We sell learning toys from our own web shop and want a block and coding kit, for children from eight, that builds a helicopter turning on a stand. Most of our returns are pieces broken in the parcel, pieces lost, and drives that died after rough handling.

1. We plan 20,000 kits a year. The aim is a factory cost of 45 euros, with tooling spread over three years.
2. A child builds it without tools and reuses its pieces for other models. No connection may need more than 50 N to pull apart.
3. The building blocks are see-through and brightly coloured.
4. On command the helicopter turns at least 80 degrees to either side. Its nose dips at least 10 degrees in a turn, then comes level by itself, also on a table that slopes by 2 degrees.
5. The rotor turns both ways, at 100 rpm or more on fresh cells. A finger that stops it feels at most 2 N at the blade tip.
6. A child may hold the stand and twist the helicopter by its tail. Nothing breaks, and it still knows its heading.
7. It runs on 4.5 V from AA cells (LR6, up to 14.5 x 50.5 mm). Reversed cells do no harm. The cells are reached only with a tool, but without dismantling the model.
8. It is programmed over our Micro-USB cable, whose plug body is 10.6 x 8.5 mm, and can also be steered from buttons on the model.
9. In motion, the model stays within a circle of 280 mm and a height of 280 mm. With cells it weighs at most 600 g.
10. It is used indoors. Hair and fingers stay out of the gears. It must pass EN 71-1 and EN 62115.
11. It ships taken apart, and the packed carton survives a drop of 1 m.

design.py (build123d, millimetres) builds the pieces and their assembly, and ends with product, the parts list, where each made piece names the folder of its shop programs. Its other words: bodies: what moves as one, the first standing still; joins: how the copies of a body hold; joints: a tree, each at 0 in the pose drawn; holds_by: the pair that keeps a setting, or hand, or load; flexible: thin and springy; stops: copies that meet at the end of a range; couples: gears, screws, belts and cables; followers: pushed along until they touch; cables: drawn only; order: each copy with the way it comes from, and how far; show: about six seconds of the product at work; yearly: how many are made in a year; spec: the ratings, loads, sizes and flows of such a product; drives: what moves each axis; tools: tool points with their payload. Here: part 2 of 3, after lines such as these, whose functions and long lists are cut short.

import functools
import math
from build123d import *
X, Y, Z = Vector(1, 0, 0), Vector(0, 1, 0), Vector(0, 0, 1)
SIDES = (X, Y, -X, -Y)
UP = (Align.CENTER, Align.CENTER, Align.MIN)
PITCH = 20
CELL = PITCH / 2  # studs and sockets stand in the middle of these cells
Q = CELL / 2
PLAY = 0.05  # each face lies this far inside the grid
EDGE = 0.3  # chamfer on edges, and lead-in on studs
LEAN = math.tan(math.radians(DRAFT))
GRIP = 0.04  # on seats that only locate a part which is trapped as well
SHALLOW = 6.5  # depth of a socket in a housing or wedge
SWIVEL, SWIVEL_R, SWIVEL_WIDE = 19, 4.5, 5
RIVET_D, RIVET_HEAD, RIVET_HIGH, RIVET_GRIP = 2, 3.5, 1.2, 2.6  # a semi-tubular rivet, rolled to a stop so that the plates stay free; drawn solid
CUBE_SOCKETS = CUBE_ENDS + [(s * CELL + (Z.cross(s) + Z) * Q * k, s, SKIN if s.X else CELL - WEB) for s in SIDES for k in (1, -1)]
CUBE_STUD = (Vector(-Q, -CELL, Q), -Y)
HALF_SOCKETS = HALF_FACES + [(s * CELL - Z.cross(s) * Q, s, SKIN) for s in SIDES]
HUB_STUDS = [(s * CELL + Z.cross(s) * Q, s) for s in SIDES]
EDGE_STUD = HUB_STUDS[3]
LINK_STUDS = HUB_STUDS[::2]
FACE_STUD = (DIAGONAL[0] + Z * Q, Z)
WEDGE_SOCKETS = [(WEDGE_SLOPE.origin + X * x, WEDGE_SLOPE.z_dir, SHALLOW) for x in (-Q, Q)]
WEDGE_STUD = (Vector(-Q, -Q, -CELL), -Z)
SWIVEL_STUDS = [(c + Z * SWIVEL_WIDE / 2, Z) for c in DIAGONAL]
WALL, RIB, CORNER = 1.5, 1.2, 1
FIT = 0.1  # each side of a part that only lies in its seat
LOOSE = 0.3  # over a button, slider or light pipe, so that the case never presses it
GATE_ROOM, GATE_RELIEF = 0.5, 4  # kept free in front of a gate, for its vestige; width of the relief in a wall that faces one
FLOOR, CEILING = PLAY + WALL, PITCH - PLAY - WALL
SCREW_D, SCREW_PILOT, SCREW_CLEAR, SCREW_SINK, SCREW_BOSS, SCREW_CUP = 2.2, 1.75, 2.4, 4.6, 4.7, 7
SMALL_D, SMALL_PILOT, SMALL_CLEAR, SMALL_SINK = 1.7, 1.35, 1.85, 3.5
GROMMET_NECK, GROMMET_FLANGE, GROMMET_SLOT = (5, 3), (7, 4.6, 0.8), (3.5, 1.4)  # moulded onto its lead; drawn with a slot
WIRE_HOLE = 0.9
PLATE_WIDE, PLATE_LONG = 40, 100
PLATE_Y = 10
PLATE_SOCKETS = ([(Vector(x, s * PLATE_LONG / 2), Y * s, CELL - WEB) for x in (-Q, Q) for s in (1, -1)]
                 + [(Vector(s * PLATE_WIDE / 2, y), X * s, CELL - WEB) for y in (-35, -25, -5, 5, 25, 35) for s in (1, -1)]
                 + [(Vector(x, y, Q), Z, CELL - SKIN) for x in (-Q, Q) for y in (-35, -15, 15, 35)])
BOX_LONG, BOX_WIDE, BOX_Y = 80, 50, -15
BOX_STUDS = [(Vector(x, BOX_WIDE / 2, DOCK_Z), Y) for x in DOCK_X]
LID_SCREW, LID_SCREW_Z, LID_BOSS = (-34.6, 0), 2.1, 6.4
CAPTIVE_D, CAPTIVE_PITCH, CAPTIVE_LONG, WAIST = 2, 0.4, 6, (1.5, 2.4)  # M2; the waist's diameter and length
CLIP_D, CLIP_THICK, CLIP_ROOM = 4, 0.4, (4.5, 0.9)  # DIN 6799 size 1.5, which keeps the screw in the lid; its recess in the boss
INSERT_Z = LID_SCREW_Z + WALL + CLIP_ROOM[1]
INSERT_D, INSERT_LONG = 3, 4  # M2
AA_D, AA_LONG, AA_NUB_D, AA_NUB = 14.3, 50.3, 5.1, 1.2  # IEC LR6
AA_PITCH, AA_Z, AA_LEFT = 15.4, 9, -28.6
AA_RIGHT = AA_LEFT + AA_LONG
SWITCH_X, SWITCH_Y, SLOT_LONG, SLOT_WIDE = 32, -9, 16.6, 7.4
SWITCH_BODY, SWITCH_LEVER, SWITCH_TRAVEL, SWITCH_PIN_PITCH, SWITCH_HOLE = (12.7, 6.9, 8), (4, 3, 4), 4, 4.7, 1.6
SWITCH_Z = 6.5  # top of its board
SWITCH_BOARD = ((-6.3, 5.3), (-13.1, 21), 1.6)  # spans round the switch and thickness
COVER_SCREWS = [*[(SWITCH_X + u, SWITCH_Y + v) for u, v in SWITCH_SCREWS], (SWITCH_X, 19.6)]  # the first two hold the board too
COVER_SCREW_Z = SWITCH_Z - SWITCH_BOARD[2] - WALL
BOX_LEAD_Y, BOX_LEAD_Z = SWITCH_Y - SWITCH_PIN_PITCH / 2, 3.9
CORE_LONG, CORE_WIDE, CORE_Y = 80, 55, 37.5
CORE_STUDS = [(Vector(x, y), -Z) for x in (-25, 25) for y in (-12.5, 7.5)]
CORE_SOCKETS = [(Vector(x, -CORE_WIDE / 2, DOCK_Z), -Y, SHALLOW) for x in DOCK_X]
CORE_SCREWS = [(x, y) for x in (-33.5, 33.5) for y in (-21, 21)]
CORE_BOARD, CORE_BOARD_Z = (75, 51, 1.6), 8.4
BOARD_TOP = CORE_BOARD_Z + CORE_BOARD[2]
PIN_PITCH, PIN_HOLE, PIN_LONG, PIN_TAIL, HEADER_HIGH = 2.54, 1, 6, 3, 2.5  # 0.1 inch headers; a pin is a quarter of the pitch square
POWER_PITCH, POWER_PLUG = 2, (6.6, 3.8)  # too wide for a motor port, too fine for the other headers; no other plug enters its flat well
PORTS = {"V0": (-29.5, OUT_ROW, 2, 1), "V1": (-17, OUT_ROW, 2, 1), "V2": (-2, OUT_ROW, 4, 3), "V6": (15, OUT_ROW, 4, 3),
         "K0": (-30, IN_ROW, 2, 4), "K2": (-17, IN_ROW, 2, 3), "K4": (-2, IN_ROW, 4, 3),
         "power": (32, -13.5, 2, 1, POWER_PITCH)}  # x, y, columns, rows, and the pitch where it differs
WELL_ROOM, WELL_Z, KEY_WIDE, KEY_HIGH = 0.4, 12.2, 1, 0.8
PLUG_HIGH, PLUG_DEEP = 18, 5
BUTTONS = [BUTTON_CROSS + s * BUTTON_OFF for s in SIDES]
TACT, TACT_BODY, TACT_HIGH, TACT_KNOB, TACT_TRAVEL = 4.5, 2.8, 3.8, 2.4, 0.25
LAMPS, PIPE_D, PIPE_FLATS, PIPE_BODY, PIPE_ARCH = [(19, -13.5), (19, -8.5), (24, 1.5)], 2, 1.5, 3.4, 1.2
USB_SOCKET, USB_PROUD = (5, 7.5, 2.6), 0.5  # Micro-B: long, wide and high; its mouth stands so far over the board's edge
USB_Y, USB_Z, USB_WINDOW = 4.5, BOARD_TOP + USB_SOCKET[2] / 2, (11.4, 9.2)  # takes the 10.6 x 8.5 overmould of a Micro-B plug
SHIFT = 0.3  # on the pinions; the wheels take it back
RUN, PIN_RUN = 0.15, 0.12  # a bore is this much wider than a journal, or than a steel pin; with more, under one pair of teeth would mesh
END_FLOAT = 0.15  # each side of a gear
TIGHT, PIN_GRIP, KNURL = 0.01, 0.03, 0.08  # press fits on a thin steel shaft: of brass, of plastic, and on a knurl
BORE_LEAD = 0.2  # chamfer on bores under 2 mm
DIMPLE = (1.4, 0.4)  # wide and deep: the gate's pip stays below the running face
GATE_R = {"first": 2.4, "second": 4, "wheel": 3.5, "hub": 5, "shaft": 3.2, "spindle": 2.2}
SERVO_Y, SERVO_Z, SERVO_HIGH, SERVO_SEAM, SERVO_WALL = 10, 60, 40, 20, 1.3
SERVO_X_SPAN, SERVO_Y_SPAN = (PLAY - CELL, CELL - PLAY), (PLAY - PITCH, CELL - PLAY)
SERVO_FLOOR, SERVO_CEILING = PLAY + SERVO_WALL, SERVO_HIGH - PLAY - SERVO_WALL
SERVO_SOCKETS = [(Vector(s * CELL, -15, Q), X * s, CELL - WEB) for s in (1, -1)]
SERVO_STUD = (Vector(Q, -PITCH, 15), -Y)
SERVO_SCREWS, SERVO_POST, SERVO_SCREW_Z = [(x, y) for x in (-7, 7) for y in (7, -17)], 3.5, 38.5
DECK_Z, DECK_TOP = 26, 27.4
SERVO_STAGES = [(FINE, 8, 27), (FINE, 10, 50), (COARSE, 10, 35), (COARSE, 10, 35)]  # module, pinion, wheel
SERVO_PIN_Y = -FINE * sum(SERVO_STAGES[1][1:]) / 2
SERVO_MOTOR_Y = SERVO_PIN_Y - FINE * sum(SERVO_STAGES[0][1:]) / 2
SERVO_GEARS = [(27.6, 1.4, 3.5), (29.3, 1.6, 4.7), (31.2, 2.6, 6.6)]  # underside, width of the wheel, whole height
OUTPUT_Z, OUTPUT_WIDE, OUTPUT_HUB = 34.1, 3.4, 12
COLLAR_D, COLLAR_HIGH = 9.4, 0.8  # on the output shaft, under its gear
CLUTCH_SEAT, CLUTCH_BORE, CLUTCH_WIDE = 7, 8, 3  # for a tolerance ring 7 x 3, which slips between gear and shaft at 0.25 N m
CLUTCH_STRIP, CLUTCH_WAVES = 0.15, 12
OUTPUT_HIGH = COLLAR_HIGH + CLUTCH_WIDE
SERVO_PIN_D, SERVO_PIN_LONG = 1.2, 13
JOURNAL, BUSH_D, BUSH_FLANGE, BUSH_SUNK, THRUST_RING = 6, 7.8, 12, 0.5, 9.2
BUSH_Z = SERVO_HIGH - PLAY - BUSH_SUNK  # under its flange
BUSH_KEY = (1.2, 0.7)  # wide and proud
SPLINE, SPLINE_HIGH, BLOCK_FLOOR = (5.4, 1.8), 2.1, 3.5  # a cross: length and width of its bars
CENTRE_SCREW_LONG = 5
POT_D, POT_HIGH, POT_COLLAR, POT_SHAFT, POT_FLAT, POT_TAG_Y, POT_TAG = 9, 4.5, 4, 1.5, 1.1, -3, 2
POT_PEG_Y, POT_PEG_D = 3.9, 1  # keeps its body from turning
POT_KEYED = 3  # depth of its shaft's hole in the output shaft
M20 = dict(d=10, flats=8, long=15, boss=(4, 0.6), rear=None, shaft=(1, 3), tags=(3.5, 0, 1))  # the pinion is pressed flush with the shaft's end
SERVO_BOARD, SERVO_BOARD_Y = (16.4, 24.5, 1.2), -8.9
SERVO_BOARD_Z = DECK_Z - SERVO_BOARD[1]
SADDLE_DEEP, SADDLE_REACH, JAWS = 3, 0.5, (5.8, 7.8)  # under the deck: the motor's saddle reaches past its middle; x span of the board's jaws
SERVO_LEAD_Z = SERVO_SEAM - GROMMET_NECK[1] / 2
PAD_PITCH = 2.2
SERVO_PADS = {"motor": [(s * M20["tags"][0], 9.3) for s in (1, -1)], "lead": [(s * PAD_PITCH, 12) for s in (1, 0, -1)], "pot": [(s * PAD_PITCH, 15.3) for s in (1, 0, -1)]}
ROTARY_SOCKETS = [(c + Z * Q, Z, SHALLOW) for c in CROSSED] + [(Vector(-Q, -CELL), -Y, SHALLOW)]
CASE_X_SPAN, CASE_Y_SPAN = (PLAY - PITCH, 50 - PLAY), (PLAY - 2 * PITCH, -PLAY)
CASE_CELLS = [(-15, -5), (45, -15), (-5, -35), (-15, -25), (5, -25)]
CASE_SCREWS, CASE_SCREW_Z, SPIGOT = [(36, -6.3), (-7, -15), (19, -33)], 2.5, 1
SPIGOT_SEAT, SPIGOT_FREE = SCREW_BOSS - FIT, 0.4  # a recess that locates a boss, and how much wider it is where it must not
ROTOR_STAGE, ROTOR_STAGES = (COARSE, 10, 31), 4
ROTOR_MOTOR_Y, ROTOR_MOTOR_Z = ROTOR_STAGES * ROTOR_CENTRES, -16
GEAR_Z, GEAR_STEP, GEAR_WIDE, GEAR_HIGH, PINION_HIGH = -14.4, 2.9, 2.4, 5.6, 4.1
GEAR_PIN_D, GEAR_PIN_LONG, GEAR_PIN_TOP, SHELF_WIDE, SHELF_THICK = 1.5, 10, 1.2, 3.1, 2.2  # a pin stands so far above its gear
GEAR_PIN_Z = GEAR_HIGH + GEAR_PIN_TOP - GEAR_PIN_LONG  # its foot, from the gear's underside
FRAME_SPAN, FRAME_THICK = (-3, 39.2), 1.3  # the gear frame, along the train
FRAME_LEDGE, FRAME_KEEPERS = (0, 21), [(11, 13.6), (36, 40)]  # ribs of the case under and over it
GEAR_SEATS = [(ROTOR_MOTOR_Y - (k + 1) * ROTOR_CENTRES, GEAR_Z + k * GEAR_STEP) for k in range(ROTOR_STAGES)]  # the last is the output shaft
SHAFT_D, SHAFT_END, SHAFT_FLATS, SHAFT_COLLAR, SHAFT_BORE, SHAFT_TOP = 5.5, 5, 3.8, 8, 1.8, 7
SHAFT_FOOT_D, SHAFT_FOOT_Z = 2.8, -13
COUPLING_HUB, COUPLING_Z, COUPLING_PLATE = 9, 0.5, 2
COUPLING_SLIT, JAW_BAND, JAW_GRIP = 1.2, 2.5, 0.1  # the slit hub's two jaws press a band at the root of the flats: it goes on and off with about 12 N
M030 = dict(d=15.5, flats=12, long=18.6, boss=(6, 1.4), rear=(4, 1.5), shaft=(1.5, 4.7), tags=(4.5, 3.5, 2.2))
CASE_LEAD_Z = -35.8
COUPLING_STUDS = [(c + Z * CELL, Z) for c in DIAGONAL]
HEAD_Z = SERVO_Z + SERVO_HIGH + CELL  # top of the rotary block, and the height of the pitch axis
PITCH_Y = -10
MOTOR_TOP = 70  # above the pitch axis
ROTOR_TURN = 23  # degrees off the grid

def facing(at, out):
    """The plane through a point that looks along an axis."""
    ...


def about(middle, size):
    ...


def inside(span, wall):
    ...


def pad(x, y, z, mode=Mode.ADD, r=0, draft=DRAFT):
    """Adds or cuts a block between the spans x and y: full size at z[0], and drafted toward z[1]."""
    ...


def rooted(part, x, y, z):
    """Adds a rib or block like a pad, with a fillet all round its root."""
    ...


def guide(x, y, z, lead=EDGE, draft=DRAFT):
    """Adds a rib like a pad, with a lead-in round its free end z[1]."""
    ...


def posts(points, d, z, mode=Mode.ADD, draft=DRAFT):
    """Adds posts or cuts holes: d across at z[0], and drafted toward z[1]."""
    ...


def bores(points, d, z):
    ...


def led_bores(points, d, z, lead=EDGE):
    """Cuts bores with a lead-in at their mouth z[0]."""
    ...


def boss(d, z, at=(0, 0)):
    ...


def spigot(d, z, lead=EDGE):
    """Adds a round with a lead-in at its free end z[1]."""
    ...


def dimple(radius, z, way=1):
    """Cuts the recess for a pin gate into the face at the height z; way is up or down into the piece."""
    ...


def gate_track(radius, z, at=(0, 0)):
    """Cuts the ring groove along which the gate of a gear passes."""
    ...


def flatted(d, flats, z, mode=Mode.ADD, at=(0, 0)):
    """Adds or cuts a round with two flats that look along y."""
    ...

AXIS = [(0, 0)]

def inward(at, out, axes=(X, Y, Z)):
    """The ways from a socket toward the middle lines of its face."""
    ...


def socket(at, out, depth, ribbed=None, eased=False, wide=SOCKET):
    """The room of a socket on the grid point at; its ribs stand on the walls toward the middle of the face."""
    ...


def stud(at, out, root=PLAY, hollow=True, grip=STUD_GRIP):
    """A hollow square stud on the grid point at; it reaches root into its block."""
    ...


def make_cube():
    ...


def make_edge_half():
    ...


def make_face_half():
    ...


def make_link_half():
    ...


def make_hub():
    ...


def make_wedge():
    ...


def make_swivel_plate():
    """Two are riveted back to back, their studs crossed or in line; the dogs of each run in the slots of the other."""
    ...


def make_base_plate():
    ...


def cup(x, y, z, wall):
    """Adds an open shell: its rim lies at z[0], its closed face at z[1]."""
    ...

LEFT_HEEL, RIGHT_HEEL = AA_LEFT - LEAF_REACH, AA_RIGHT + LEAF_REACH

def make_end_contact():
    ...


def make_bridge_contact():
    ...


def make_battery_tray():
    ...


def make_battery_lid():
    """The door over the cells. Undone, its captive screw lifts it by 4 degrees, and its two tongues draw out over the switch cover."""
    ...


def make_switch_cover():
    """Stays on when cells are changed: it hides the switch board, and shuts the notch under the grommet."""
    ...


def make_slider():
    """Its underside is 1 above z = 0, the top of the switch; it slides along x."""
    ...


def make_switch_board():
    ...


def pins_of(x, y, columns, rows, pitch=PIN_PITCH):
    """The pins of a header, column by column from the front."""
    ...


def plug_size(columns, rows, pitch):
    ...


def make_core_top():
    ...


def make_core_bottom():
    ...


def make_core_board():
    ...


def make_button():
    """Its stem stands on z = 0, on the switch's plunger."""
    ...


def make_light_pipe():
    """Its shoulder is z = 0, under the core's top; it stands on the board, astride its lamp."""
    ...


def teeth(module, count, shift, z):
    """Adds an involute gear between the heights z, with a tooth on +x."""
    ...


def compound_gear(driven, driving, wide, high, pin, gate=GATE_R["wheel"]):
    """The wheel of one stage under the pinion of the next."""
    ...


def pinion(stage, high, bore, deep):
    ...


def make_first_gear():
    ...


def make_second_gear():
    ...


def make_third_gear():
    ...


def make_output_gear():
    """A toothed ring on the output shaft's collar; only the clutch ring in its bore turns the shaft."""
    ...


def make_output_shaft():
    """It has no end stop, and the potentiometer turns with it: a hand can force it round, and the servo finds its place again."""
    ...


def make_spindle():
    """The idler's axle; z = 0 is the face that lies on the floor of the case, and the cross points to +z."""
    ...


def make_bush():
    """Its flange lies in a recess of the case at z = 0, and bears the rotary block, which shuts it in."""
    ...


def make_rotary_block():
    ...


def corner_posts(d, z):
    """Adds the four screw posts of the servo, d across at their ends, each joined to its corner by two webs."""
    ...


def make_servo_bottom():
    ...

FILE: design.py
def make_servo_top():
    pin, over_pin, over_hub = [(0, SERVO_PIN_Y)], SERVO_GEARS[2][0] + SERVO_GEARS[2][2] + FIT, OUTPUT_Z + OUTPUT_HIGH + FIT
    with BuildPart() as case:
        cup(SERVO_X_SPAN, SERVO_Y_SPAN, (SERVO_SEAM, SERVO_HIGH - PLAY), SERVO_WALL)
        posts(SERVO_SCREWS, SERVO_POST + 2 * FIT, (SERVO_SEAM, DECK_TOP), Mode.SUBTRACT)  # seats for the bottom's posts, which locate the top
        corner_posts(SERVO_POST + 3 * FIT, (SERVO_CEILING, DECK_TOP))
        posts(SERVO_SCREWS, SMALL_SINK + 1.5 * RIB, (SERVO_CEILING, SERVO_CEILING - 1), draft=0)
        posts(SERVO_SCREWS, SMALL_CLEAR + 2 * FIT, (SERVO_SCREW_Z, DECK_TOP), Mode.SUBTRACT)
        bores(SERVO_SCREWS, SMALL_SINK, (SERVO_SCREW_Z, SERVO_HIGH))
        boss(BUSH_FLANGE + 2 * (GATE_ROOM + RIB), (SERVO_CEILING, over_hub))  # keeps the output gear down
        gate_track(GATE_R["hub"], (over_hub, OUTPUT_Z + OUTPUT_HIGH + GATE_ROOM))
        bores(AXIS, BUSH_FLANGE + 2 * GATE_ROOM, (BUSH_Z, SERVO_HIGH))
        led_bores(AXIS, BUSH_D + GRIP, (BUSH_Z, over_hub), BORE_LEAD)
        pad(about(0, BUSH_KEY[0] + RUN), (0, -BUSH_D / 2 - BUSH_KEY[1] - FIT), (BUSH_Z, over_hub), Mode.SUBTRACT, draft=0)
        boss(3 * SERVO_PIN_D + 2 * EDGE, (SERVO_CEILING, over_pin), pin[0])
        led_bores(pin, SERVO_PIN_D + PLAY, (over_pin, DECK_Z + SERVO_PIN_LONG + FIT))
    return case.part


def make_servo_deck():
    """Carries motor, gear pin, potentiometer and board, so that they are wired before they go into the case; its underside is z = 0."""
    top, gap = DECK_TOP - DECK_Z, SERVO_WALL + 2 * FIT
    motor, pin_boss = (0, SERVO_MOTOR_Y), SERVO_GEARS[0][0] - FIT - DECK_Z
    slot = inside((SERVO_BOARD_Y, SERVO_BOARD_Y + SERVO_BOARD[2]), GRIP / 2)
    with BuildPart() as deck:
        pad(inside(SERVO_X_SPAN, gap), inside(SERVO_Y_SPAN, gap), (0, top), r=CORNER, draft=0)
        boss(POT_COLLAR + 2 * RIB, (top, SERVO_GEARS[1][0] - FIT - DECK_Z))
        boss(3 * SERVO_PIN_D, (top, pin_boss), (0, SERVO_PIN_Y))
        track = (top, SERVO_GEARS[0][0] - GATE_ROOM - DECK_Z)
        gate_track(GATE_R["first"], track, (0, SERVO_PIN_Y))
        bores([motor], M20["boss"][0] + RIB, track)  # opens into the groove, so that no thin web is left
        # a saddle grips the motor's can; the board's edge sticks between it and two jaws until the case's grooves take it
        guide(about(0, M20["d"] + 2 * RIB), (SERVO_MOTOR_Y - SADDLE_REACH, slot[0]), (0, -SADDLE_DEEP), draft=0)
        for s in (1, -1):
            for jaw in ((slot[0] - RIB, slot[0]), (slot[1], slot[1] + RIB)):
                guide([s * u for u in JAWS], jaw, (0, -SADDLE_DEEP), draft=0)
        flatted(M20["d"] - GRIP, M20["flats"] - GRIP, (0, -SADDLE_DEEP), Mode.SUBTRACT, motor)
        led_bores([motor], M20["boss"][0] + PLAY, (0, top))
        led_bores(AXIS, POT_COLLAR - 2 * GRIP, (0, POT_HIGH))
        bores([(0, POT_PEG_Y)], POT_PEG_D + FIT, (0, top))
        led_bores([(0, SERVO_PIN_Y)], SERVO_PIN_D - 2 * TIGHT, (pin_boss, 0), BORE_LEAD)
        for screw in SERVO_SCREWS:  # the posts of the case clamp its notched corners
            pad(*[(v - math.copysign(SMALL_CLEAR / 2, v), v + math.copysign(SERVO_POST, v)) for v in screw], (0, top), Mode.SUBTRACT, SMALL_D / 2, draft=0)
    return deck.part


def make_servo_board():
    """Its back faces the motor's can, so the lead and the potentiometer's wires end on surface pads in front."""
    wide, high, thick = SERVO_BOARD
    with BuildPart() as board:
        pad(about(0, wide), (0, high), (0, thick), draft=0)
        bores(SERVO_PADS["motor"], WIRE_HOLE, (0, thick))
    return board.part


# ================================================================ gear motor
def make_rotor_gear():
    return compound_gear(ROTOR_STAGE, ROTOR_STAGE, GEAR_WIDE, GEAR_HIGH, GEAR_PIN_D)


def make_rotor_pinion():
    """Its bore is blind: it is pressed on until the shaft's end meets the floor."""
    return pinion(ROTOR_STAGE, PINION_HIGH, M030["shaft"][0] - KNURL, ROTOR_MOTOR_Z + M030["shaft"][1] - GEAR_Z)


def make_gear_frame():
    """Carries the motor, the three pins and the foot of the rotor shaft, so that the train goes into its case as one."""
    under, top = ROTOR_MOTOR_Z, ROTOR_MOTOR_Z + FRAME_THICK
    with BuildPart() as frame:
        pad(inside(about(0, PITCH), FLOOR + FIT), FRAME_SPAN, (under, top), r=CORNER, draft=0)
        for at, low in GEAR_SEATS[:-1]:
            posts([(0, at)], SHELF_WIDE + 2 * (low - top) * LEAN, (top, low - END_FLOAT))
            if low + GEAR_PIN_Z < under:
                boss(SHELF_WIDE + 2 * EDGE, (under, low + GEAR_PIN_Z - RIB), (0, at))
            led_bores([(0, at)], GEAR_PIN_D - PIN_GRIP, (low - END_FLOAT, low + GEAR_PIN_Z), BORE_LEAD)
        gate_track(GATE_R["wheel"], (top, GEAR_Z - GATE_ROOM), (0, GEAR_SEATS[0][0]))
        bearing = GEAR_SEATS[-2][1] - 2 * FIT
        posts(AXIS, 2 * SHAFT_FOOT_D, (top, bearing))
        led_bores(AXIS, SHAFT_FOOT_D + RUN, (bearing, SHAFT_FOOT_Z - FIT))
        bores(AXIS, DIMPLE[0], (SHAFT_FOOT_Z - FIT, under))  # the foot bears on a ring, and its gate stands over this hole
        led_bores([(0, ROTOR_MOTOR_Y)], M030["boss"][0] - 2 * GRIP, (under, top), BORE_LEAD)
    return frame.part


def make_rotor_shaft():
    wheel, collar = GEAR_SEATS[-1][1], -PLAY - WALL - END_FLOAT
    with BuildPart() as shaft:
        flatted(SHAFT_END, SHAFT_FLATS, (COUPLING_Z, COUPLING_Z + JAW_BAND))
        flatted(SHAFT_END - FIT, SHAFT_FLATS - JAW_GRIP - PLAY, (COUPLING_Z + JAW_BAND, SHAFT_TOP))
        chamfer(shaft.edges().group_by(Axis.Z)[-1], EDGE)
        boss(SHAFT_D, (collar, COUPLING_Z))
        boss(SHAFT_COLLAR, (wheel + GEAR_WIDE, collar))
        teeth(ROTOR_STAGE[0], ROTOR_STAGE[2], -SHIFT, (wheel, wheel + GEAR_WIDE))
        spigot(SHAFT_FOOT_D, (wheel, SHAFT_FOOT_Z))
        dimple(0, SHAFT_FOOT_Z)
        posts(AXIS, SHAFT_BORE, (SHAFT_TOP, wheel + GEAR_WIDE / 2), Mode.SUBTRACT)
    return shaft.part


def make_coupling():
    under = CELL - COUPLING_PLATE
    with BuildPart() as coupling:
        pad(about(0, SWIVEL), about(0, SWIVEL), (under, CELL - PLAY), r=CORNER, draft=0)
        posts(AXIS, COUPLING_HUB, (under, COUPLING_Z))
        flatted(SHAFT_END - GRIP, SHAFT_FLATS - JAW_GRIP, (COUPLING_Z, under), Mode.SUBTRACT)
        posts(AXIS, SHAFT_END + EDGE, (COUPLING_Z, COUPLING_Z + 1), Mode.SUBTRACT, 45)
        pad(about(0, 2 * COUPLING_HUB), about(0, COUPLING_SLIT), (COUPLING_Z, under), Mode.SUBTRACT)
        for at, out in COUPLING_STUDS:
            add(stud(at, out))
    return coupling.part


def case_sockets(side):
    return [(Vector(x, y, side * CELL), Z * side, SHALLOW) for x, y in CASE_CELLS]


def case_rooms(side):
    middle = Vector(sum(CASE_X_SPAN), sum(CASE_Y_SPAN)) / 2
    return [socket(at, out, depth, inward(at - middle, out), eased=True) for at, out, depth in case_sockets(side)]


def seat(x, d, y):
    """Cuts half a round bore along y into the seam."""
    with Locations(Plane((x, y[0], 0), z_dir=Y)):
        Cylinder(d / 2, y[1] - y[0], align=UP, mode=Mode.SUBTRACT)


def motor_case(side):
    """A half of the gear motor's case: the seam is z = 0, and side says whether it rises or hangs from there."""
    x, y = CASE_X_SPAN, CASE_Y_SPAN
    wall = side * (CELL - PLAY - WALL)
    rib = (wall, 0)
    motor, front = ROTOR_MOTOR_Y, ROTOR_MOTOR_Z
    rear = front - M030["long"] - 2 * FIT
    with BuildPart() as half:
        cup(x, y, (0, side * (CELL - PLAY)), WALL)
        for cell in CASE_CELLS:
            spans = [(max(c - Q - 4 * FIT, span[0] + WALL / 2), min(c + Q + 4 * FIT, span[1] - WALL / 2)) for c, span in zip(cell, (x, y))]
            rooted(half, *spans, (wall, side * (CELL - SHALLOW - RIB)))
        add(case_rooms(side), mode=Mode.SUBTRACT)
        # the gear frame slides in between a ledge and two keepers
        guide(FRAME_LEDGE, (front - PLAY - RIB, front - PLAY), rib)
        for span in FRAME_KEEPERS:
            guide(span, (front + FRAME_THICK + PLAY, front + FRAME_THICK + PLAY + RIB), rib)
        # a rib behind the motor, and one against each flat
        guide((motor - M030["rear"][0], motor + RIB), (rear - WALL, rear), rib)
        for s in (1, -1):
            guide(about(motor + s * (M030["flats"] + FIT + RIB) / 2, RIB), about(front - 12, 6), rib)
        seat(motor, M030["rear"][0], (rear - WALL - FIT, rear + FIT))
        # a shelf over each gear, with a blind seat for the top of its pin
        for at, low in GEAR_SEATS[:-1]:
            shelf = low + GEAR_HIGH + END_FLOAT
            guide(about(at, SHELF_WIDE), (shelf, shelf + SHELF_THICK), rib, BORE_LEAD)
            seat(at, GEAR_PIN_D + PLAY, (shelf, shelf + GEAR_PIN_TOP))
        seat(0, SHAFT_D + RUN, (y[1] - WALL - 2 * FIT, 0))
        pad(about(x[1] - WALL / 2, 2 * WALL), about(CASE_LEAD_Z, GROMMET_NECK[1]), (0, side * GROMMET_NECK[0] / 2), Mode.SUBTRACT, draft=0)
        if side > 0:  # towers for the screws' heads; a round recess and a slot that points at it locate the other half's bosses, the third is clear
            fixed, slotted, clear = [Vector(screw) for screw in CASE_SCREWS]
            posts(CASE_SCREWS, SCREW_CUP, rib)
            posts(CASE_SCREWS, SCREW_SINK, (CELL, CASE_SCREW_Z), Mode.SUBTRACT)
            bores([fixed], SPIGOT_SEAT, (0, SPIGOT))
            with BuildSketch(Plane(slotted, x_dir=fixed - slotted, z_dir=Z)) as slot:
                SlotCenterToCenter(SPIGOT_FREE, SPIGOT_SEAT)
            extrude(slot.sketch, SPIGOT, mode=Mode.SUBTRACT)
            bores([clear], SPIGOT_SEAT + SPIGOT_FREE, (0, SPIGOT))
            bores([fixed], SCREW_CLEAR, (0, CASE_SCREW_Z))
            bores([slotted, clear], SCREW_CLEAR + 2 * FIT, (0, CASE_SCREW_Z))
        else:
            posts(CASE_SCREWS, SCREW_BOSS, (wall, SPIGOT))
            posts(CASE_SCREWS, SCREW_PILOT, (SPIGOT, wall), Mode.SUBTRACT)
    return half.part


def make_left_case():
    return motor_case(-1)


def make_right_case():
    return motor_case(1)


# ================================================================ bought parts
def pan_screw(d, shank):
    """A pan head with a cross recess; shank is its profile from the tip up."""
    head, high = 1.9 * d, 0.83 * d
    with BuildPart() as screw:
        with BuildSketch(Plane.XZ):
            Polygon(*shank, (head / 2, 0), (head / 2, 0.6 * high), (head / 3, high), (0, high), align=None)
        revolve(axis=Axis.Z)
        for size in ((0.9 * d, 0.2 * d), (0.2 * d, 0.9 * d)):
            pad(about(0, size[0]), about(0, size[1]), (high, high / 2), Mode.SUBTRACT, draft=0)
    return screw.part


def tapping_screw(d, long):
    """For plastics."""
    return pan_screw(d, [(0, -long), (d / 10, -long), (d / 2, 0.8 * d - long), (d / 2, 0)])


def make_lid_screw():
    r, (waist, neck) = CAPTIVE_D / 2, WAIST
    return pan_screw(CAPTIVE_D, [(0, -CAPTIVE_LONG), (r - EDGE, -CAPTIVE_LONG), (r, EDGE - CAPTIVE_LONG), (r, -neck), (waist / 2, -neck), (waist / 2, 0)])


def make_clip():
    with BuildPart() as clip:
        boss(CLIP_D, (0, CLIP_THICK))
        bores(AXIS, WAIST[0], (0, CLIP_THICK))
        pad((0, CLIP_D), about(0, WAIST[0] - 2 * FIT), (0, CLIP_THICK), Mode.SUBTRACT, draft=0)
    return clip.part


def make_insert():
    with BuildPart() as insert:
        boss(INSERT_D, (0, -INSERT_LONG))
        bores(AXIS, CAPTIVE_D, (0, -INSERT_LONG))
    return insert.part


def make_clutch_ring():
    """A tolerance ring: a split band of spring steel whose waves press into the bore round it."""
    inner, crest = (CLUTCH_SEAT - GRIP) / 2, (CLUTCH_BORE + GRIP) / 2
    with BuildPart() as ring:
        with BuildSketch():
            Circle(inner + CLUTCH_STRIP)
            with PolarLocations(inner, CLUTCH_WAVES, 180 / CLUTCH_WAVES):
                Circle(crest - inner)
            Circle(inner, mode=Mode.SUBTRACT)
            Rectangle(CLUTCH_BORE, EDGE, align=(Align.MIN, Align.CENTER), mode=Mode.SUBTRACT)
        extrude(amount=CLUTCH_WIDE)
    return ring.part


def make_rivet():
    with BuildPart() as rivet:
        boss(RIVET_D, (0, -RIVET_GRIP))
        with Locations(Plane.XY, facing((0, 0, -RIVET_GRIP), -Z)):
            Sphere((RIVET_HEAD**2 / 4 + RIVET_HIGH**2) / (2 * RIVET_HIGH), math.degrees(math.pi / 2 - 2 * math.atan(2 * RIVET_HIGH / RIVET_HEAD)), align=UP)
    return rivet.part


def dowel(d, long):
    with BuildPart() as pin:
        boss(d, (0, long))
        chamfer(pin.edges().filter_by(GeomType.CIRCLE), d / 10)
    return pin.part


def make_cell():
    with BuildPart() as cell:
        boss(AA_D, (0, AA_LONG - AA_NUB))
        chamfer(cell.edges().filter_by(GeomType.CIRCLE), 0.4)
        boss(AA_NUB_D, (AA_LONG - AA_NUB, AA_LONG))
    return cell.part


def motor_can(size):
    """A flat-sided brushed motor; its front face is z = 0 and its two solder tags stand behind."""
    x, y, tag = size["tags"]
    with BuildPart() as can:
        flatted(size["d"], size["flats"], (-size["long"], 0))
        chamfer(can.edges().group_by(Axis.Z)[-1], EDGE)
        spigot(size["boss"][0], (0, size["boss"][1]), BORE_LEAD)
        if size["rear"]:
            boss(size["rear"][0], (-size["long"], -size["long"] - size["rear"][1]))
        for s in (1, -1):
            pad(about(s * x, 0.3), about(y, 1.4), (-size["long"], -size["long"] - tag), draft=0)
        bores(AXIS, size["shaft"][0] + PLAY, (size["boss"][1], 1 - size["long"]))
    return can.part


def motor_shaft(size):
    with BuildPart() as shaft:
        boss(size["shaft"][0], (1 - size["long"], size["shaft"][1]))
        chamfer(shaft.edges().sort_by(Axis.Z)[-1], FIT)
    return shaft.part


def make_capacitor():
    """Axial ceramic, its leads cut to the motor's tags."""
    with BuildPart() as capacitor:
        Cylinder(1, 4, rotation=(0, 90, 0))
        Cylinder(0.25, 2 * M030["tags"][0] - 0.3, rotation=(0, 90, 0))
    return capacitor.part


def make_pot_body():
    """Its mounting face is z = 0."""
    collar = SERVO_GEARS[1][0] - 2 * FIT - DECK_Z
    with BuildPart() as pot:
        boss(POT_D, (-POT_HIGH, 0))
        spigot(POT_COLLAR, (0, collar))
        boss(POT_PEG_D, (0, 1), (0, POT_PEG_Y))
        bores(AXIS, POT_SHAFT + PLAY, (collar, 1 - POT_HIGH))
        for s in (1, 0, -1):
            pad(about(s * PAD_PITCH, 0.9), about(POT_TAG_Y, 0.3), (-POT_HIGH, -POT_HIGH - POT_TAG), draft=0)
    return pot.part


def make_pot_shaft():
    flat = OUTPUT_Z - DECK_Z
    with BuildPart() as shaft:
        spigot(POT_SHAFT, (1 - POT_HIGH, flat + POT_KEYED - FIT), BORE_LEAD)
        pad(about(0, POT_SHAFT), (POT_FLAT - POT_SHAFT / 2, POT_SHAFT), (flat, flat + POT_KEYED), Mode.SUBTRACT, draft=0)
    return shaft.part


def make_switch_body():
    long, wide, high = SWITCH_BODY
    with BuildPart() as body:
        pad(about(0, long), about(0, wide), (0, high), draft=0)
        pad(about(0, SWITCH_LEVER[0] + SWITCH_TRAVEL), about(0, SWITCH_LEVER[1] + 0.2), (high, high - 1), Mode.SUBTRACT, draft=0)
        for k in (-1, 0, 1):
            pad(about(k * SWITCH_PIN_PITCH, 1.2), about(0, 0.4), (0, -3.2), draft=0)
    return body.part


def make_switch_lever():
    with BuildPart() as lever:  # at the -x end of its travel
        pad(about(-SWITCH_TRAVEL / 2, SWITCH_LEVER[0]), about(0, SWITCH_LEVER[1]), (SWITCH_BODY[2] - 0.95, SWITCH_BODY[2] + SWITCH_LEVER[2]), draft=0)
    return lever.part


def make_tact_body():
    with BuildPart() as body:
        pad(about(0, TACT), about(0, TACT), (0, TACT_BODY), draft=0)
        bores(AXIS, TACT_KNOB + FIT, (TACT_BODY, TACT_BODY - 1 - TACT_TRAVEL))
        with GridLocations(0, 3, 1, 2):
            Box(TACT + 1.2, 0.6, 0.3, align=UP)
    return body.part


def make_tact_plunger():
    with BuildPart() as plunger:
        boss(TACT_KNOB, (TACT_BODY - 1, TACT_HIGH))
    return plunger.part


def make_usb_socket():
    """It stands on z = 0; its mouth is x = 0 and looks along x."""
    long, wide, high = USB_SOCKET
    with BuildPart() as usb:
        pad((-long, 0), about(0, wide), (0, high), draft=0)
        pad((1 - long, FIT), about(0, wide - 2 * EDGE), (EDGE, high - EDGE), Mode.SUBTRACT, draft=0)
        pad((EDGE - long, -1), about(0, wide / 2), about(high / 2, 2 * EDGE), draft=0)
    return usb.part


def header(columns, rows, pitch=PIN_PITCH):
    with BuildPart() as strip:
        Box(columns * pitch, rows * pitch, HEADER_HIGH, align=UP)
        with Locations(*[(x, y, -PIN_TAIL) for x, y in pins_of(0, 0, columns, rows, pitch)]):
            Box(pitch / 4, pitch / 4, PIN_TAIL + HEADER_HIGH + PIN_LONG, align=UP)
    return strip.part


def plug(columns, rows, pitch=PIN_PITCH):
    """A crimp housing for a pin header, with a key at the front."""
    (wide, deep), contact = plug_size(columns, rows, pitch), pitch / 4 - GRIP / 2
    with BuildPart() as housing:
        Box(wide - FIT, deep, PLUG_HIGH, align=UP)
        chamfer(housing.edges().filter_by(Axis.Z, reverse=True), EDGE)
        pad(about(0, KEY_WIDE), (-deep / 2 - KEY_HIGH, 1 - deep / 2), (1, PLUG_HIGH / 2), draft=0)
        with Locations(*pins_of(0, 0, columns, rows, pitch)):
            Box(contact, contact, PIN_LONG + 1, align=UP, mode=Mode.SUBTRACT)
    return housing.part


def make_grommet():
    """The strain relief of a flat lead, which runs along z."""
    wide, high, thick = GROMMET_FLANGE
    with BuildPart() as grommet:
        Box(*GROMMET_NECK, WALL)
        for s in (1, -1):
            pad(about(0, wide), about(0, high), (s * WALL / 2, s * (WALL / 2 + thick)), r=CORNER, draft=0)
        Box(*GROMMET_SLOT, 2 * (WALL + thick), mode=Mode.SUBTRACT)
    return grommet.part


# ================================================================ the build
def spot(centre, x_dir=X, z_dir=Z):
    return Plane(centre, x_dir=x_dir, z_dir=z_dir).location


BOX = Pos(0, BOX_Y, CELL)
CORE = Pos(0, CORE_Y, CELL)
SWITCH = BOX * Pos(SWITCH_X, SWITCH_Y, SWITCH_Z)
SERVO = Pos(0, SERVO_Y, SERVO_Z)
COLUMN = Pos(0, 0, SERVO_Z)
HEAD = Pos(0, 0, HEAD_Z)
MOTOR = HEAD * Pos(0, 0, MOTOR_TOP)
CASE = MOTOR * Plane.YZ.location
ROTOR = MOTOR * Rot(0, 0, ROTOR_TURN)
PLATES = [Pos(s * PLATE_WIDE / 2, PLATE_Y, Q) for s in (-1, 1)]
ROTARY_BLOCKS = [SERVO * spot((0, 0, -Q), -X, -Z), SERVO * Pos(0, 0, SERVO_HIGH + Q)]  # idler, driven
SERVO_BOARD_AT = SERVO * spot((0, SERVO_BOARD_Y, SERVO_BOARD_Z), -X, Y)
SWIVEL_X = CELL + SWIVEL_WIDE / 2
# Left and right: the pitch hinge; spacers under the nose; spacers that plug the side frames to the motor's case
SWIVELS = [HEAD * Pos(s * SWIVEL_X, y, z) for y, z in ((PITCH_Y, 0), (-40, 40), (-10, 40)) for s in (-1, 1)]
SWIVEL_TURNS = [(Y, Z), (Z, Z), (Z, Z), (Z, Z), (Y, Z), (Y, Y)]  # x axes of the left and the right plate

# The blocks in the order of building, on the grid of their frame: (block, centre, its x axis, its z axis).
BUILDS = {
    "left pier": (Pos(), [
        ("Red cube", (-50, 10, 10), Z, -Y), ("Red cube", (-50, -10, 10), Z, X), ("Red cube", (-50, 10, 30), -X, Y),
        ("Red cube", (-50, -10, 30), X, -Z), ("Orange link half", (-30, 0, 35), X, Z), ("Red cube", (-10, 0, 40), -Y, X)]),
    "right pier": (Pos(), [
        ("Red cube", (50, 10, 10), Y, -Z), ("Red cube", (50, -10, 10), X, -Z), ("Red cube", (50, 10, 30), -Y, -X),
        ("Red cube", (50, -10, 30), Z, X), ("Orange link half", (30, 0, 35), X, Z), ("Red cube", (10, 0, 40), Y, -X)]),
    "foot": (COLUMN, [("Orange edge half", (0, -10, -Q), X, -Z), ("Orange edge half", (0, -15, 10), X, -Y)]),
    "cheeks": (COLUMN, [
        ("Orange face half", (-15, 0, 10), -Y, X), ("Orange edge half", (-15, 0, 30), Y, X),
        ("Orange face half", (15, 0, 10), -Z, -X), ("Orange edge half", (15, 0, 30), -Y, -X)]),
    "head": (HEAD, [("Orange edge half", (0, PITCH_Y, -Q), -X, Z)]),
    "left side": (HEAD, [
        ("Violet edge half", (-25, -30, 5), X, Z), ("Violet edge half", (-25, -10, 5), X, Z), ("Violet link half", (-25, 10, 5), Y, Z),
        ("Violet edge half", (-25, 30, 5), -X, Z), ("Violet edge half", (-25, 50, 5), X, Z), ("Yellow wedge", (-25, 10, -10), X, -Z),
        ("Violet link half", (-20, 10, 20), Z, X), ("Green edge half", (-20, 0, 40), -Z, -X), ("Green edge half", (-20, 20, 40), Z, -X),
        ("Green face half", (-20, -20, 40), Z, X), ("Blue edge half", (-20, -40, 40), Z, X)]),
    "right side": (HEAD, [
        ("Violet edge half", (25, -30, 5), -X, -Z), ("Violet edge half", (25, -10, 5), -X, -Z), ("Violet link half", (25, 10, 5), Y, -Z),
        ("Violet edge half", (25, 30, 5), X, -Z), ("Violet edge half", (25, 50, 5), -X, -Z), ("Yellow wedge", (25, 10, -10), X, -Z),
        ("Violet link half", (20, 10, 20), -Z, -X), ("Green edge half", (20, 20, 40), -Z, X), ("Green edge half", (20, 0, 40), Z, X),
        ("Green face half", (20, -20, 40), -Z, -X), ("Blue edge half", (20, -40, 40), -Z, -X)]),
    "cabin": (HEAD, [
        ("Green cube", (-20, -10, 60), Y, Z), ("Green cube", (-20, 10, 60), X, Z), ("Green cube", (-20, 30, 60), X, Z),
        ("Green cube", (-20, 50, 60), Z, -Y), ("Green cube", (0, 60, 60), Y, -Z), ("Green cube", (20, 50, 60), Y, -Z),
        ("Green cube", (20, 30, 60), -X, Z), ("Green cube", (20, 10, 60), -X, Z), ("Green cube", (20, -10, 60), -Z, -Y),
        ("Green cube", (20, -30, 60), -Z, -X), ("Green cube", (0, -30, 60), -Z, Y), ("Blue cube", (0, -40, 40), -Y, X),
        ("Green cube", (-20, -30, 60), -X, Z), ("Blue wedge", (20, 70, 60), -Z, X), ("Blue wedge", (-20, 70, 60), Z, -X),
        ("Blue wedge", (20, -50, 60), -Z, -Y), ("Green cube", (0, -50, 60), -X, Y), ("Blue wedge", (-20, -50, 60), -Z, -X),
        ("Green cube", (0, 80, 60), X, Z), ("Green cube", (0, 100, 60), -X, -Z), ("Green cube", (0, 120, 60), -X, -Z),
        ("Blue wedge", (-20, 20, 80), Y, Z), ("Blue wedge", (20, 20, 80), -Y, Z), ("Green cube", (0, 50, 80), -X, Y),
        ("Green cube", (0, 30, 80), X, -Z), ("Green cube", (0, -30, 80), -X, Y), ("Blue wedge", (20, -20, 80), Y, X),
        ("Blue wedge", (-20, -20, 80), Y, Z), ("Yellow wedge", (0, -50, 80), X, -Y), ("Blue wedge", (0, 70, 80), -X, Y),
        ("Blue wedge", (0, 120, 80), -X, Z),
        ("Green cube", (-20, 120, 60), Y, Z), ("Green cube", (20, 120, 60), Y, -Z)]),  # these two weigh the tail down
    "rotor": (ROTOR, [
        *[("Yellow face half", (0, 0, z), X, Z) for z in (15, 25, 35)], ("Yellow hub", (0, 0, 45), X, -Z),
        *[("Blue edge half", s * k * PITCH + Z * 45, Z.cross(s) * (-1 if k == 1 else 1), -Z) for s in SIDES for k in (1, 2, 3)]]),
}
SHAPES = {  # sockets, studs
    "cube": (CUBE_SOCKETS, [CUBE_STUD]), "edge half": (HALF_SOCKETS, [EDGE_STUD]), "face half": (HALF_SOCKETS, [FACE_STUD]),
    "link half": (HALF_SOCKETS, LINK_STUDS), "hub": (HALF_SOCKETS, HUB_STUDS), "wedge": (WEDGE_SOCKETS, [WEDGE_STUD])}
TINTS = {"Red": "#f5402e", "Orange": "#ff8a00", "Yellow": "#e6d614", "Green": "#35d98a", "Blue": "#3cbcf0", "Violet": "#5470ee"}

PLACES, COPIES, CONNECTORS = {}, {}, {}  # by block: its places; by build: its copies; by copy: place, sockets, studs
for build, (frame, rows) in BUILDS.items():
    for name, *where in rows:
        PLACES.setdefault(name, []).append(frame * spot(*where))
        copy = f"{name}-{len(PLACES[name])}"
        COPIES.setdefault(build, []).append(copy)
        CONNECTORS[copy] = (PLACES[name][-1], *SHAPES[name.split(" ", 1)[1]])
SWIVEL_PLATES = [at * spot((0, 0, 0), turn, way) for at, turns in zip(SWIVELS, SWIVEL_TURNS) for turn, way in zip(turns, (-X, X))]
CONNECTORS |= {f"Swivel plate-{k}": (at, [], SWIVEL_STUDS) for k, at in enumerate(SWIVEL_PLATES, 1)}
CONNECTORS |= {f"Base plate-{k}": (at, PLATE_SOCKETS, []) for k, at in enumerate(PLATES, 1)}
CONNECTORS |= {f"Rotary block-{k}": (at, ROTARY_SOCKETS, [EDGE_STUD]) for k, at in enumerate(ROTARY_BLOCKS, 1)}
CONNECTORS |= {"Battery tray-1": (BOX, [], BOX_STUDS), "Core top-1": (CORE, CORE_SOCKETS, []), "Core bottom-1": (CORE, [], CORE_STUDS),
               "Servo bottom-1": (SERVO, SERVO_SOCKETS, [SERVO_STUD]),
               "Left motor case-1": (CASE, case_sockets(-1), []), "Right motor case-1": (CASE, case_sockets(1), []), "Coupling-1": (ROTOR, [], COUPLING_STUDS)}


def point(frame, *at):
    return (frame * Pos(*at)).position


def plugged():
    """Each stud that sits in a socket: (its copy, the socket's copy, the way that the stud points)."""
    ends = lambda frame, at, way: (*point(frame, at), *point(frame, at + way * Q))
    mouths = [(copy, ends(frame, at, -out)) for copy, (frame, sockets, _) in CONNECTORS.items() for at, out, _ in sockets]
    tips = [(copy, ends(frame, at, out)) for copy, (frame, _, studs) in CONNECTORS.items() for at, out in studs]
    return [(copy, other, (Vector(tip[3:]) - Vector(tip[:3])) / Q) for copy, tip in tips for other, mouth in mouths if math.dist(tip, mouth) < PLAY]


def meshed(stages, turn):
    """How far each shaft of a train is turned so that the teeth mesh; stages run from the output as (wheel, pinion, way to the pinion)."""
    turns = [turn]
    for wheel, small, way in stages:
        turns.append((way + 180 + 180 / small - (turns[-1] - way) * wheel / small) % 360)
    return turns

SERVO_TURNS = meshed([(wheel, small, way) for (_, small, wheel), way in zip(SERVO_STAGES[::-1], (-90, 90, -90, -90))], 0)[::-1]
ROTOR_TURNS = meshed([(ROTOR_STAGE[2], ROTOR_STAGE[1], 90)] * ROTOR_STAGES, ROTOR_TURN)[::-1]
SERVO_SHAFTS = [SERVO * Pos(0, y, z) * Rot(0, 0, turn) for y, z, turn in zip(
    (SERVO_MOTOR_Y, SERVO_PIN_Y, 0, SERVO_PIN_Y), (SERVO_GEARS[0][0], *[gear[0] for gear in SERVO_GEARS]), SERVO_TURNS)]
SERVO_MOTOR, ROTOR_MOTOR = SERVO * Pos(0, SERVO_MOTOR_Y, DECK_Z), MOTOR * Pos(0, ROTOR_MOTOR_Y, ROTOR_MOTOR_Z)
DECK = SERVO * Pos(0, 0, DECK_Z)
LEFT_CONTACT = lambda y: BOX * spot((LEFT_HEEL, y, CEILING), X, -Z)
RIGHT_CONTACT = lambda y: BOX * spot((RIGHT_HEEL, y, CEILING), -X, -Z)
AA_PLACES = [BOX * spot((AA_RIGHT, 0, AA_Z), Y, -X) if k == 0 else BOX * spot((AA_LEFT, k * AA_PITCH, AA_Z), Y, X) for k in (-1, 0, 1)]
LEVER = SWITCH * Pos(0, -SWITCH_TRAVEL / 2, SWITCH_BODY[2]) * Rot(0, 0, 90)
GROMMETS = [BOX * spot((BOX_LONG / 2 - PLAY - WALL / 2, BOX_LEAD_Y, BOX_LEAD_Z), Y, X),
            SERVO * spot((0, SERVO_Y_SPAN[1] - SERVO_WALL / 2, SERVO_LEAD_Z), X, Y),
            MOTOR * spot((0, CASE_X_SPAN[1] - WALL / 2, CASE_LEAD_Z), X, Y)]
HEADERS = lambda *size: [CORE * Pos(x, y, BOARD_TOP) for x, y, *pins in PORTS.values() if tuple(pins) == size]
PLUGS = {port: CORE * Pos(PORTS[port][0] + shift, PORTS[port][1], BOARD_TOP + HEADER_HIGH) for port, shift in (("V0", 0), ("power", 0), ("V2", -1.5 * PIN_PITCH))}

if __name__ == "__main__":
    cube, edge_half, face_half, link_half, wedge = make_cube(), make_edge_half(), make_face_half(), make_link_half(), make_wedge()
    swivel_plate, rivet, base_plate, rotary_block, grommet = make_swivel_plate(), make_rivet(), make_base_plate(), make_rotary_block(), make_grommet()
    cell, end_contact, bridge_contact = make_cell(), make_end_contact(), make_bridge_contact()
    button, tact_body, tact_plunger, light_pipe = make_button(), make_tact_body(), make_tact_plunger(), make_light_pipe()
    rotor_gear, gear_pin = make_rotor_gear(), dowel(GEAR_PIN_D, GEAR_PIN_LONG)
    case_screw, servo_screw, centre_screw = tapping_screw(SCREW_D, 9.5), tapping_screw(SMALL_D, 18), tapping_screw(SMALL_D, CENTRE_SCREW_LONG)
    short_header, servo_header = header(2, 1), header(4, 3)
    case_screws = [*[BOX * spot((x, y, COVER_SCREW_Z), X, -Z) for x, y in COVER_SCREWS],
                   *[CORE * spot((x, y, CORE_BOARD_Z - WALL), X, -Z) for x, y in CORE_SCREWS],
                   *[CASE * Pos(x, y, CASE_SCREW_Z) for x, y in CASE_SCREWS]]
    assembly = Compound(children=[
        *[at * base_plate for at in PLATES],  # Base plate
        *[at * cube for at in PLACES["Red cube"]],  # Red cube
        *[at * cube for at in PLACES["Green cube"]],  # Green cube
        *[at * cube for at in PLACES["Blue cube"]],  # Blue cube
        *[at * edge_half for at in PLACES["Orange edge half"]],  # Orange edge half
        *[at * edge_half for at in PLACES["Violet edge half"]],  # Violet edge half
        *[at * edge_half for at in PLACES["Green edge half"]],  # Green edge half
        *[at * edge_half for at in PLACES["Blue edge half"]],  # Blue edge half
        *[at * face_half for at in PLACES["Orange face half"]],  # Orange face half
        *[at * face_half for at in PLACES["Green face half"]],  # Green face half
        *[at * face_half for at in PLACES["Yellow face half"]],  # Yellow face half
        *[at * link_half for at in PLACES["Orange link half"]],  # Orange link half
        *[at * link_half for at in PLACES["Violet link half"]],  # Violet link half
        *[at * wedge for at in PLACES["Yellow wedge"]],  # Yellow wedge
        *[at * wedge for at in PLACES["Blue wedge"]],  # Blue wedge
        PLACES["Yellow hub"][0] * make_hub(),  # Yellow hub-1
        *[at * swivel_plate for at in SWIVEL_PLATES],  # Swivel plate
        *[at * spot((RIVET_GRIP / 2, 0, 0), Y, X) * rivet for at in SWIVELS],  # Rivet
        *[at * case_screw for at in case_screws],  # Case screw
        *[at * grommet for at in GROMMETS],  # Grommet
        BOX * make_battery_tray(),  # Battery tray-1
        BOX * make_battery_lid(),  # Battery lid-1
        BOX * make_switch_cover(),  # Switch cover-1
        BOX * spot((*LID_SCREW, LID_SCREW_Z), X, -Z) * make_lid_screw(),  # Lid screw-1
        BOX * Pos(*LID_SCREW, LID_SCREW_Z + WALL + FIT) * make_clip(),  # Screw clip-1
        BOX * spot((*LID_SCREW, INSERT_Z), X, -Z) * make_insert(),  # Insert-1
        *[at * cell for at in AA_PLACES],  # Cell
        *[at * end_contact for at in (RIGHT_CONTACT(-AA_PITCH), LEFT_CONTACT(AA_PITCH))],  # End contact
        *[at * bridge_contact for at in (LEFT_CONTACT(-AA_PITCH / 2), RIGHT_CONTACT(AA_PITCH / 2))],  # Bridge contact
        SWITCH * Pos(0, 0, -SWITCH_BOARD[2]) * make_switch_board(),  # Switch board-1
        SWITCH * Rot(0, 0, 90) * make_switch_body(),  # Slide switch body-1
        SWITCH * Rot(0, 0, 90) * make_switch_lever(),  # Slide switch lever-1
        LEVER * make_slider(),  # Slider-1
        CORE * make_core_top(),  # Core top-1
        CORE * make_core_bottom(),  # Core bottom-1
        CORE * Pos(0, 0, CORE_BOARD_Z) * make_core_board(),  # Core board-1
        CORE * Pos(CORE_BOARD[0] / 2 + USB_PROUD, USB_Y, BOARD_TOP) * make_usb_socket(),  # USB socket-1
        *[at * short_header for at in HEADERS(2, 1)],  # Two-pin header
        *[at * servo_header for at in HEADERS(4, 3)],  # Twelve-pin header
        HEADERS(2, 4)[0] * header(2, 4),  # Eight-pin header-1
        HEADERS(2, 3)[0] * header(2, 3),  # Six-pin header-1
        HEADERS(2, 1, POWER_PITCH)[0] * header(2, 1, POWER_PITCH),  # Power header-1
        *[CORE * Pos(at + Z * BOARD_TOP) * tact_body for at in BUTTONS],  # Tact switch body
        *[CORE * Pos(at + Z * BOARD_TOP) * tact_plunger for at in BUTTONS],  # Tact switch plunger
        *[CORE * Pos(at + Z * (BOARD_TOP + TACT_HIGH)) * button for at in BUTTONS],  # Button
        *[CORE * Pos(x, y, CEILING - LOOSE) * light_pipe for x, y in LAMPS],  # Light pipe
        PLUGS["V0"] * plug(2, 1),  # Two-pin plug-1
        PLUGS["power"] * plug(2, 1, POWER_PITCH),  # Power plug-1
        PLUGS["V2"] * plug(1, 3),  # Three-pin plug-1
        SERVO * make_servo_bottom(),  # Servo bottom-1
        SERVO * make_servo_top(),  # Servo top-1
        DECK * make_servo_deck(),  # Servo deck-1
        SERVO_BOARD_AT * make_servo_board(),  # Servo board-1
        SERVO_MOTOR * motor_can(M20),  # Servo motor-1
        SERVO_MOTOR * motor_shaft(M20),  # Servo motor shaft-1
        SERVO_SHAFTS[0] * pinion(SERVO_STAGES[0], SERVO_GEARS[0][1], M20["shaft"][0] - TIGHT, SERVO_GEARS[0][1]),  # Servo pinion-1
        SERVO_SHAFTS[1] * make_first_gear(),  # First gear-1
        SERVO_SHAFTS[2] * make_second_gear(),  # Second gear-1
        SERVO_SHAFTS[3] * make_third_gear(),  # Third gear-1
        SERVO * Pos(0, 0, OUTPUT_Z) * make_output_gear(),  # Output gear-1
        SERVO * Pos(0, 0, OUTPUT_Z) * make_output_shaft(),  # Output shaft-1
        SERVO * Pos(0, 0, OUTPUT_Z + COLLAR_HIGH) * make_clutch_ring(),  # Clutch ring-1
        DECK * Pos(0, SERVO_PIN_Y) * dowel(SERVO_PIN_D, SERVO_PIN_LONG),  # Servo pin-1
        DECK * make_pot_body(),  # Potentiometer-1
        DECK * make_pot_shaft(),  # Potentiometer shaft-1
        SERVO * Pos(0, 0, BUSH_Z) * make_bush(),  # Bush-1
        SERVO * spot((0, 0, SERVO_FLOOR), X, -Z) * make_spindle(),  # Spindle-1
        *[at * rotary_block for at in ROTARY_BLOCKS],  # Rotary block
        *[at * Pos(0, 0, BLOCK_FLOOR - Q) * centre_screw for at in ROTARY_BLOCKS],  # Centre screw
        *[SERVO * Pos(x, y, SERVO_SCREW_Z) * servo_screw for x, y in SERVO_SCREWS],  # Servo screw
        CASE * make_left_case(),  # Left motor case-1
        CASE * make_right_case(),  # Right motor case-1
        MOTOR * make_gear_frame(),  # Gear frame-1
        ROTOR_MOTOR * motor_can(M030),  # Rotor motor-1
        ROTOR_MOTOR * motor_shaft(M030),  # Rotor motor shaft-1
        ROTOR_MOTOR * Pos(0, M030["tags"][1], -M030["long"] - 1.2) * make_capacitor(),  # Noise capacitor-1
        MOTOR * Pos(0, ROTOR_MOTOR_Y, GEAR_Z) * Rot(0, 0, ROTOR_TURNS[0]) * make_rotor_pinion(),  # Rotor pinion-1
        *[MOTOR * Pos(0, y, z) * Rot(0, 0, turn) * rotor_gear for (y, z), turn in zip(GEAR_SEATS[:-1], ROTOR_TURNS[1:])],  # Rotor gear
        *[MOTOR * Pos(0, y, z + GEAR_PIN_Z) * gear_pin for y, z in GEAR_SEATS[:-1]],  # Gear pin
        ROTOR * make_rotor_shaft(),  # Rotor shaft-1
        ROTOR * make_coupling(),  # Coupling-1
    ])


# ================================================================ the product
PLUGGED = plugged()
listed = lambda v: [round(c, 4) + 0 for c in v]
copies = lambda name, *numbers: [f"{name}-{k}" for k in numbers]


def moulded(folder, material, finish):
    return {"folder": folder, "material": material, "finish": finish}


def bought(name, material, finish, grams):
    return {"bought": name, "material": material, "finish": finish, "grams": grams}


def put(what, way=None, travel=25):
    step = {"put": [what] if isinstance(what, str) else what}
    return step | {"from": listed(way), "travel": travel} if way is not None else step


def group(name, *steps):
    return {"group": name, "steps": list(steps)}


def plug_in(new, there=()):
    """Steps that plug blocks in one by one, each along the studs that join it to what is there."""
    steps, there = [], list(there)
    for copy in new:
        ways = [-way for a, b, way in PLUGGED if a == copy and b in there] + [way for a, b, way in PLUGGED if b == copy and a in there]
        steps.append(put(copy, ways[0] if there else None))
        if copy in LOWERED:
            steps[-1] = {"put": [copy], "path": [listed(ways[0] * CELL), listed(Z * 25)]}
        there.append(copy)
    return steps


def swivel(k):
    return group(f"swivel {k}", put(f"Swivel plate-{2 * k - 1}"), put(f"Swivel plate-{2 * k}", X), put(f"Rivet-{k}", X))


def hinge(name, on, moves, at, **more):
    return {"name": name, "type": "hinge", "on": on, "moves": moves, "at": listed(at.position), "axis": [0, 0, 1]} | more


def wire(body, d, colour, *points):
    """A wire inside one unit; each point is (place, the way it runs there)."""
    return {"d": d, "finish": f"{colour} plastic", "through": [[body, listed(at), listed(way)] for at, way in points]}


def lead(d, ways, *points):
    """A flat lead as its wires side by side; each point is (body, middle of the lead, the way it runs, the step from wire to wire)."""
    return [{"d": d, "finish": "white plastic", "through": [[body, listed(Vector(at) + step * (k - (ways - 1) / 2)), listed(Vector(way).normalized())]
                                                             for body, at, way, step in points]} for k in range(ways)]


LEAD_D, SERVO_LEAD_D, HOOK_UP_D, FINE_WIRE_D = 1.3, 1.1, 0.9, 0.6
TAG_Z = -M030["long"] - M030["tags"][2]
servo_pad = lambda pad, z: point(SERVO_BOARD_AT, *pad, z)
TACT_SWITCH = "tactile switch 4.5 x 4.5 x 3.8, surface mount, 1.6 N"
SLIDE_SWITCH = "slide switch SPDT, 12.7 x 6.9, 4 mm travel, lever 4, 2 A"
SERVO_DC = "brushed DC motor M20, 4.5 V, 17000 rpm, 0.7 A and 1.5 mN m at stall"
ROTOR_DC = "brushed DC motor 030, 4.5 V, 13000 rpm, 0.5 A and 1.2 mN m at stall, knurled shaft"
POT = "servo potentiometer 9 mm, 5k linear over 330 degrees, without end stops, D shaft, locating peg"
SERVO_TRAIN = ["Servo pinion-1", "First gear-1", "Second gear-1", "Third gear-1", "Output gear-1"]
SERVO_JOINTS = ["servo motor", "first gear", "second gear", "third gear", "yaw"]
ROTOR_TRAIN = ["Rotor pinion-1", *copies("Rotor gear", 1, 2, 3), "Rotor shaft-1"]
ROTOR_JOINTS = ["rotor motor", "rotor gear 1", "rotor gear 2", "rotor gear 3", "rotor"]
HEADER_COPIES = [*copies("Two-pin header", 1, 2), *copies("Twelve-pin header", 1, 2, 3), "Eight-pin header-1", "Six-pin header-1", "Power header-1"]
MOTOR_CASES = ["Left motor case-1", "Right motor case-1"]
LOWERED = ["Green cube-18"]  # comes down behind the rotor's shaft, and is then pushed home
CAMS, CHEEKS = copies("Yellow wedge", 2, 1), COPIES["cheeks"][::-2]

product = {
    "name": "Helicopter on a turning stand",
    "yearly": 20000,
    "pieces": {
        **{name: moulded(name.split(" ", 1)[1].replace(" ", "_"), "PC", f"{TINTS[name.split()[0]]} translucent plastic") for name in PLACES},
        "Swivel plate": moulded("swivel_plate", "PC", "#ece8e4 translucent plastic"),
        **{name: moulded(name.lower().replace(" ", "_"), "ABS", "white plastic") for name in (
            "Base plate", "Battery tray", "Battery lid", "Switch cover", "Slider", "Core top", "Servo bottom", "Servo top", "Servo deck", "Rotary block",
            "Left motor case", "Right motor case")},
        **{name: moulded(name.lower().replace(" ", "_"), "acetal (POM)", "white plastic") for name in (
            "Second gear", "Spindle", "Gear frame", "Rotor pinion", "Rotor gear", "Coupling")},
        **{name: moulded(name.lower().replace(" ", "_"), "PA6", "#efe9d8 plastic") for name in ("First gear", "Bush", "Rotor shaft")},
        **{name: moulded(name.lower().replace(" ", "_"), "PA6-GF30", "#efe9d8 plastic") for name in ("Third gear", "Output gear", "Output shaft")},
        "Core bottom": moulded("core_bottom", "ABS", "#58b4e0 plastic"),
        "Button": moulded("button", "ABS", "dark grey plastic"),
        "Light pipe": moulded("light_pipe", "PC", "clear"),
        "End contact": {"folder": "end_contact", "material": "stainless spring steel 301", "finish": "nickel", "flexible": True},
        "Bridge contact": {"folder": "bridge_contact", "material": "stainless spring steel 301", "finish": "nickel", "flexible": True},
        **{name: {"folder": name.lower().replace(" ", "_"), "material": "FR4", "finish": "green plastic"} for name in ("Core board", "Servo board", "Switch board")},
        "Case screw": {"bought": "TAPPING 2.2x9.5"},
        "Servo screw": {"bought": "TAPPING 1.7x18"},
        "Centre screw": {"bought": "TAPPING 1.7x5"},
        "Lid screw": bought("captive pan head screw M2 x 6, waisted to 1.5", "steel", "zinc steel", 0.2) | {
            "threads": [{"male": True, "d": CAPTIVE_D, "pitch": CAPTIVE_PITCH, "from": [0, 0, -WAIST[1]], "to": [0, 0, -CAPTIVE_LONG]}]},
        "Screw clip": {"bought": "DIN6799 1.5"},
        "Insert": {"bought": "INSERT M2x4"},
        "Clutch ring": bought("tolerance ring 7 x 3 for an 8 mm bore, torque limiter, slips at 0.25 N m", "stainless spring steel 301", "steel", 0.09),
        "Rivet": {"bought": "RIVET 2x2.6"},
        "Gear pin": {"bought": "ISO2338 1.5x10"},
        "Servo pin": bought("hardened and ground pin 1.2 x 13, 58 HRC", "bearing steel 100Cr6", "steel", 0.12),
        "Cell": {"bought": "CELL AA", "grams": 23},
        "Grommet": bought("strain relief grommet for a flat lead, 5 x 3, 1.5 mm panel", "TPE", "white plastic", 0.07),
        "Slide switch body": bought(SLIDE_SWITCH, "zinc steel", "zinc steel", 1.54),
        "Slide switch lever": bought(SLIDE_SWITCH, "pom", "black plastic", 0.3),
        "Tact switch body": bought(TACT_SWITCH, "PA6", "black plastic", 0.12),
        "Tact switch plunger": bought(TACT_SWITCH, "PA6", "black plastic", 0.02),
        "USB socket": bought("Micro-USB B socket, surface mount", "steel", "zinc steel", 0.4),
        "Two-pin header": bought("pin header 1x2, 2.54 mm pitch, straight, 3 A", "brass", "black plastic", 0.12),
        "Six-pin header": bought("pin header 2x3, 2.54 mm pitch, straight, 3 A", "brass", "black plastic", 0.35),
        "Eight-pin header": bought("pin header 2x4, 2.54 mm pitch, straight, 3 A", "brass", "black plastic", 0.45),
        "Twelve-pin header": bought("pin header 3x4, 2.54 mm pitch, straight, 3 A", "brass", "black plastic", 0.7),
        "Two-pin plug": bought("keyed crimp plug, 2 ways, 2.54 mm pitch, 3 A", "PA6", "white plastic", 0.5),
        "Power header": bought("pin header 1x2, 2 mm pitch, straight, 2 A", "brass", "black plastic", 0.08),
        "Power plug": bought("keyed crimp plug, 2 ways, 2 mm pitch, 2 A", "PA6", "white plastic", 0.5),
        "Three-pin plug": bought("keyed crimp plug, 3 ways, 2.54 mm pitch, 3 A", "PA6", "white plastic", 0.5),
        "Servo motor": bought(SERVO_DC, "steel", "zinc steel", 4.4),
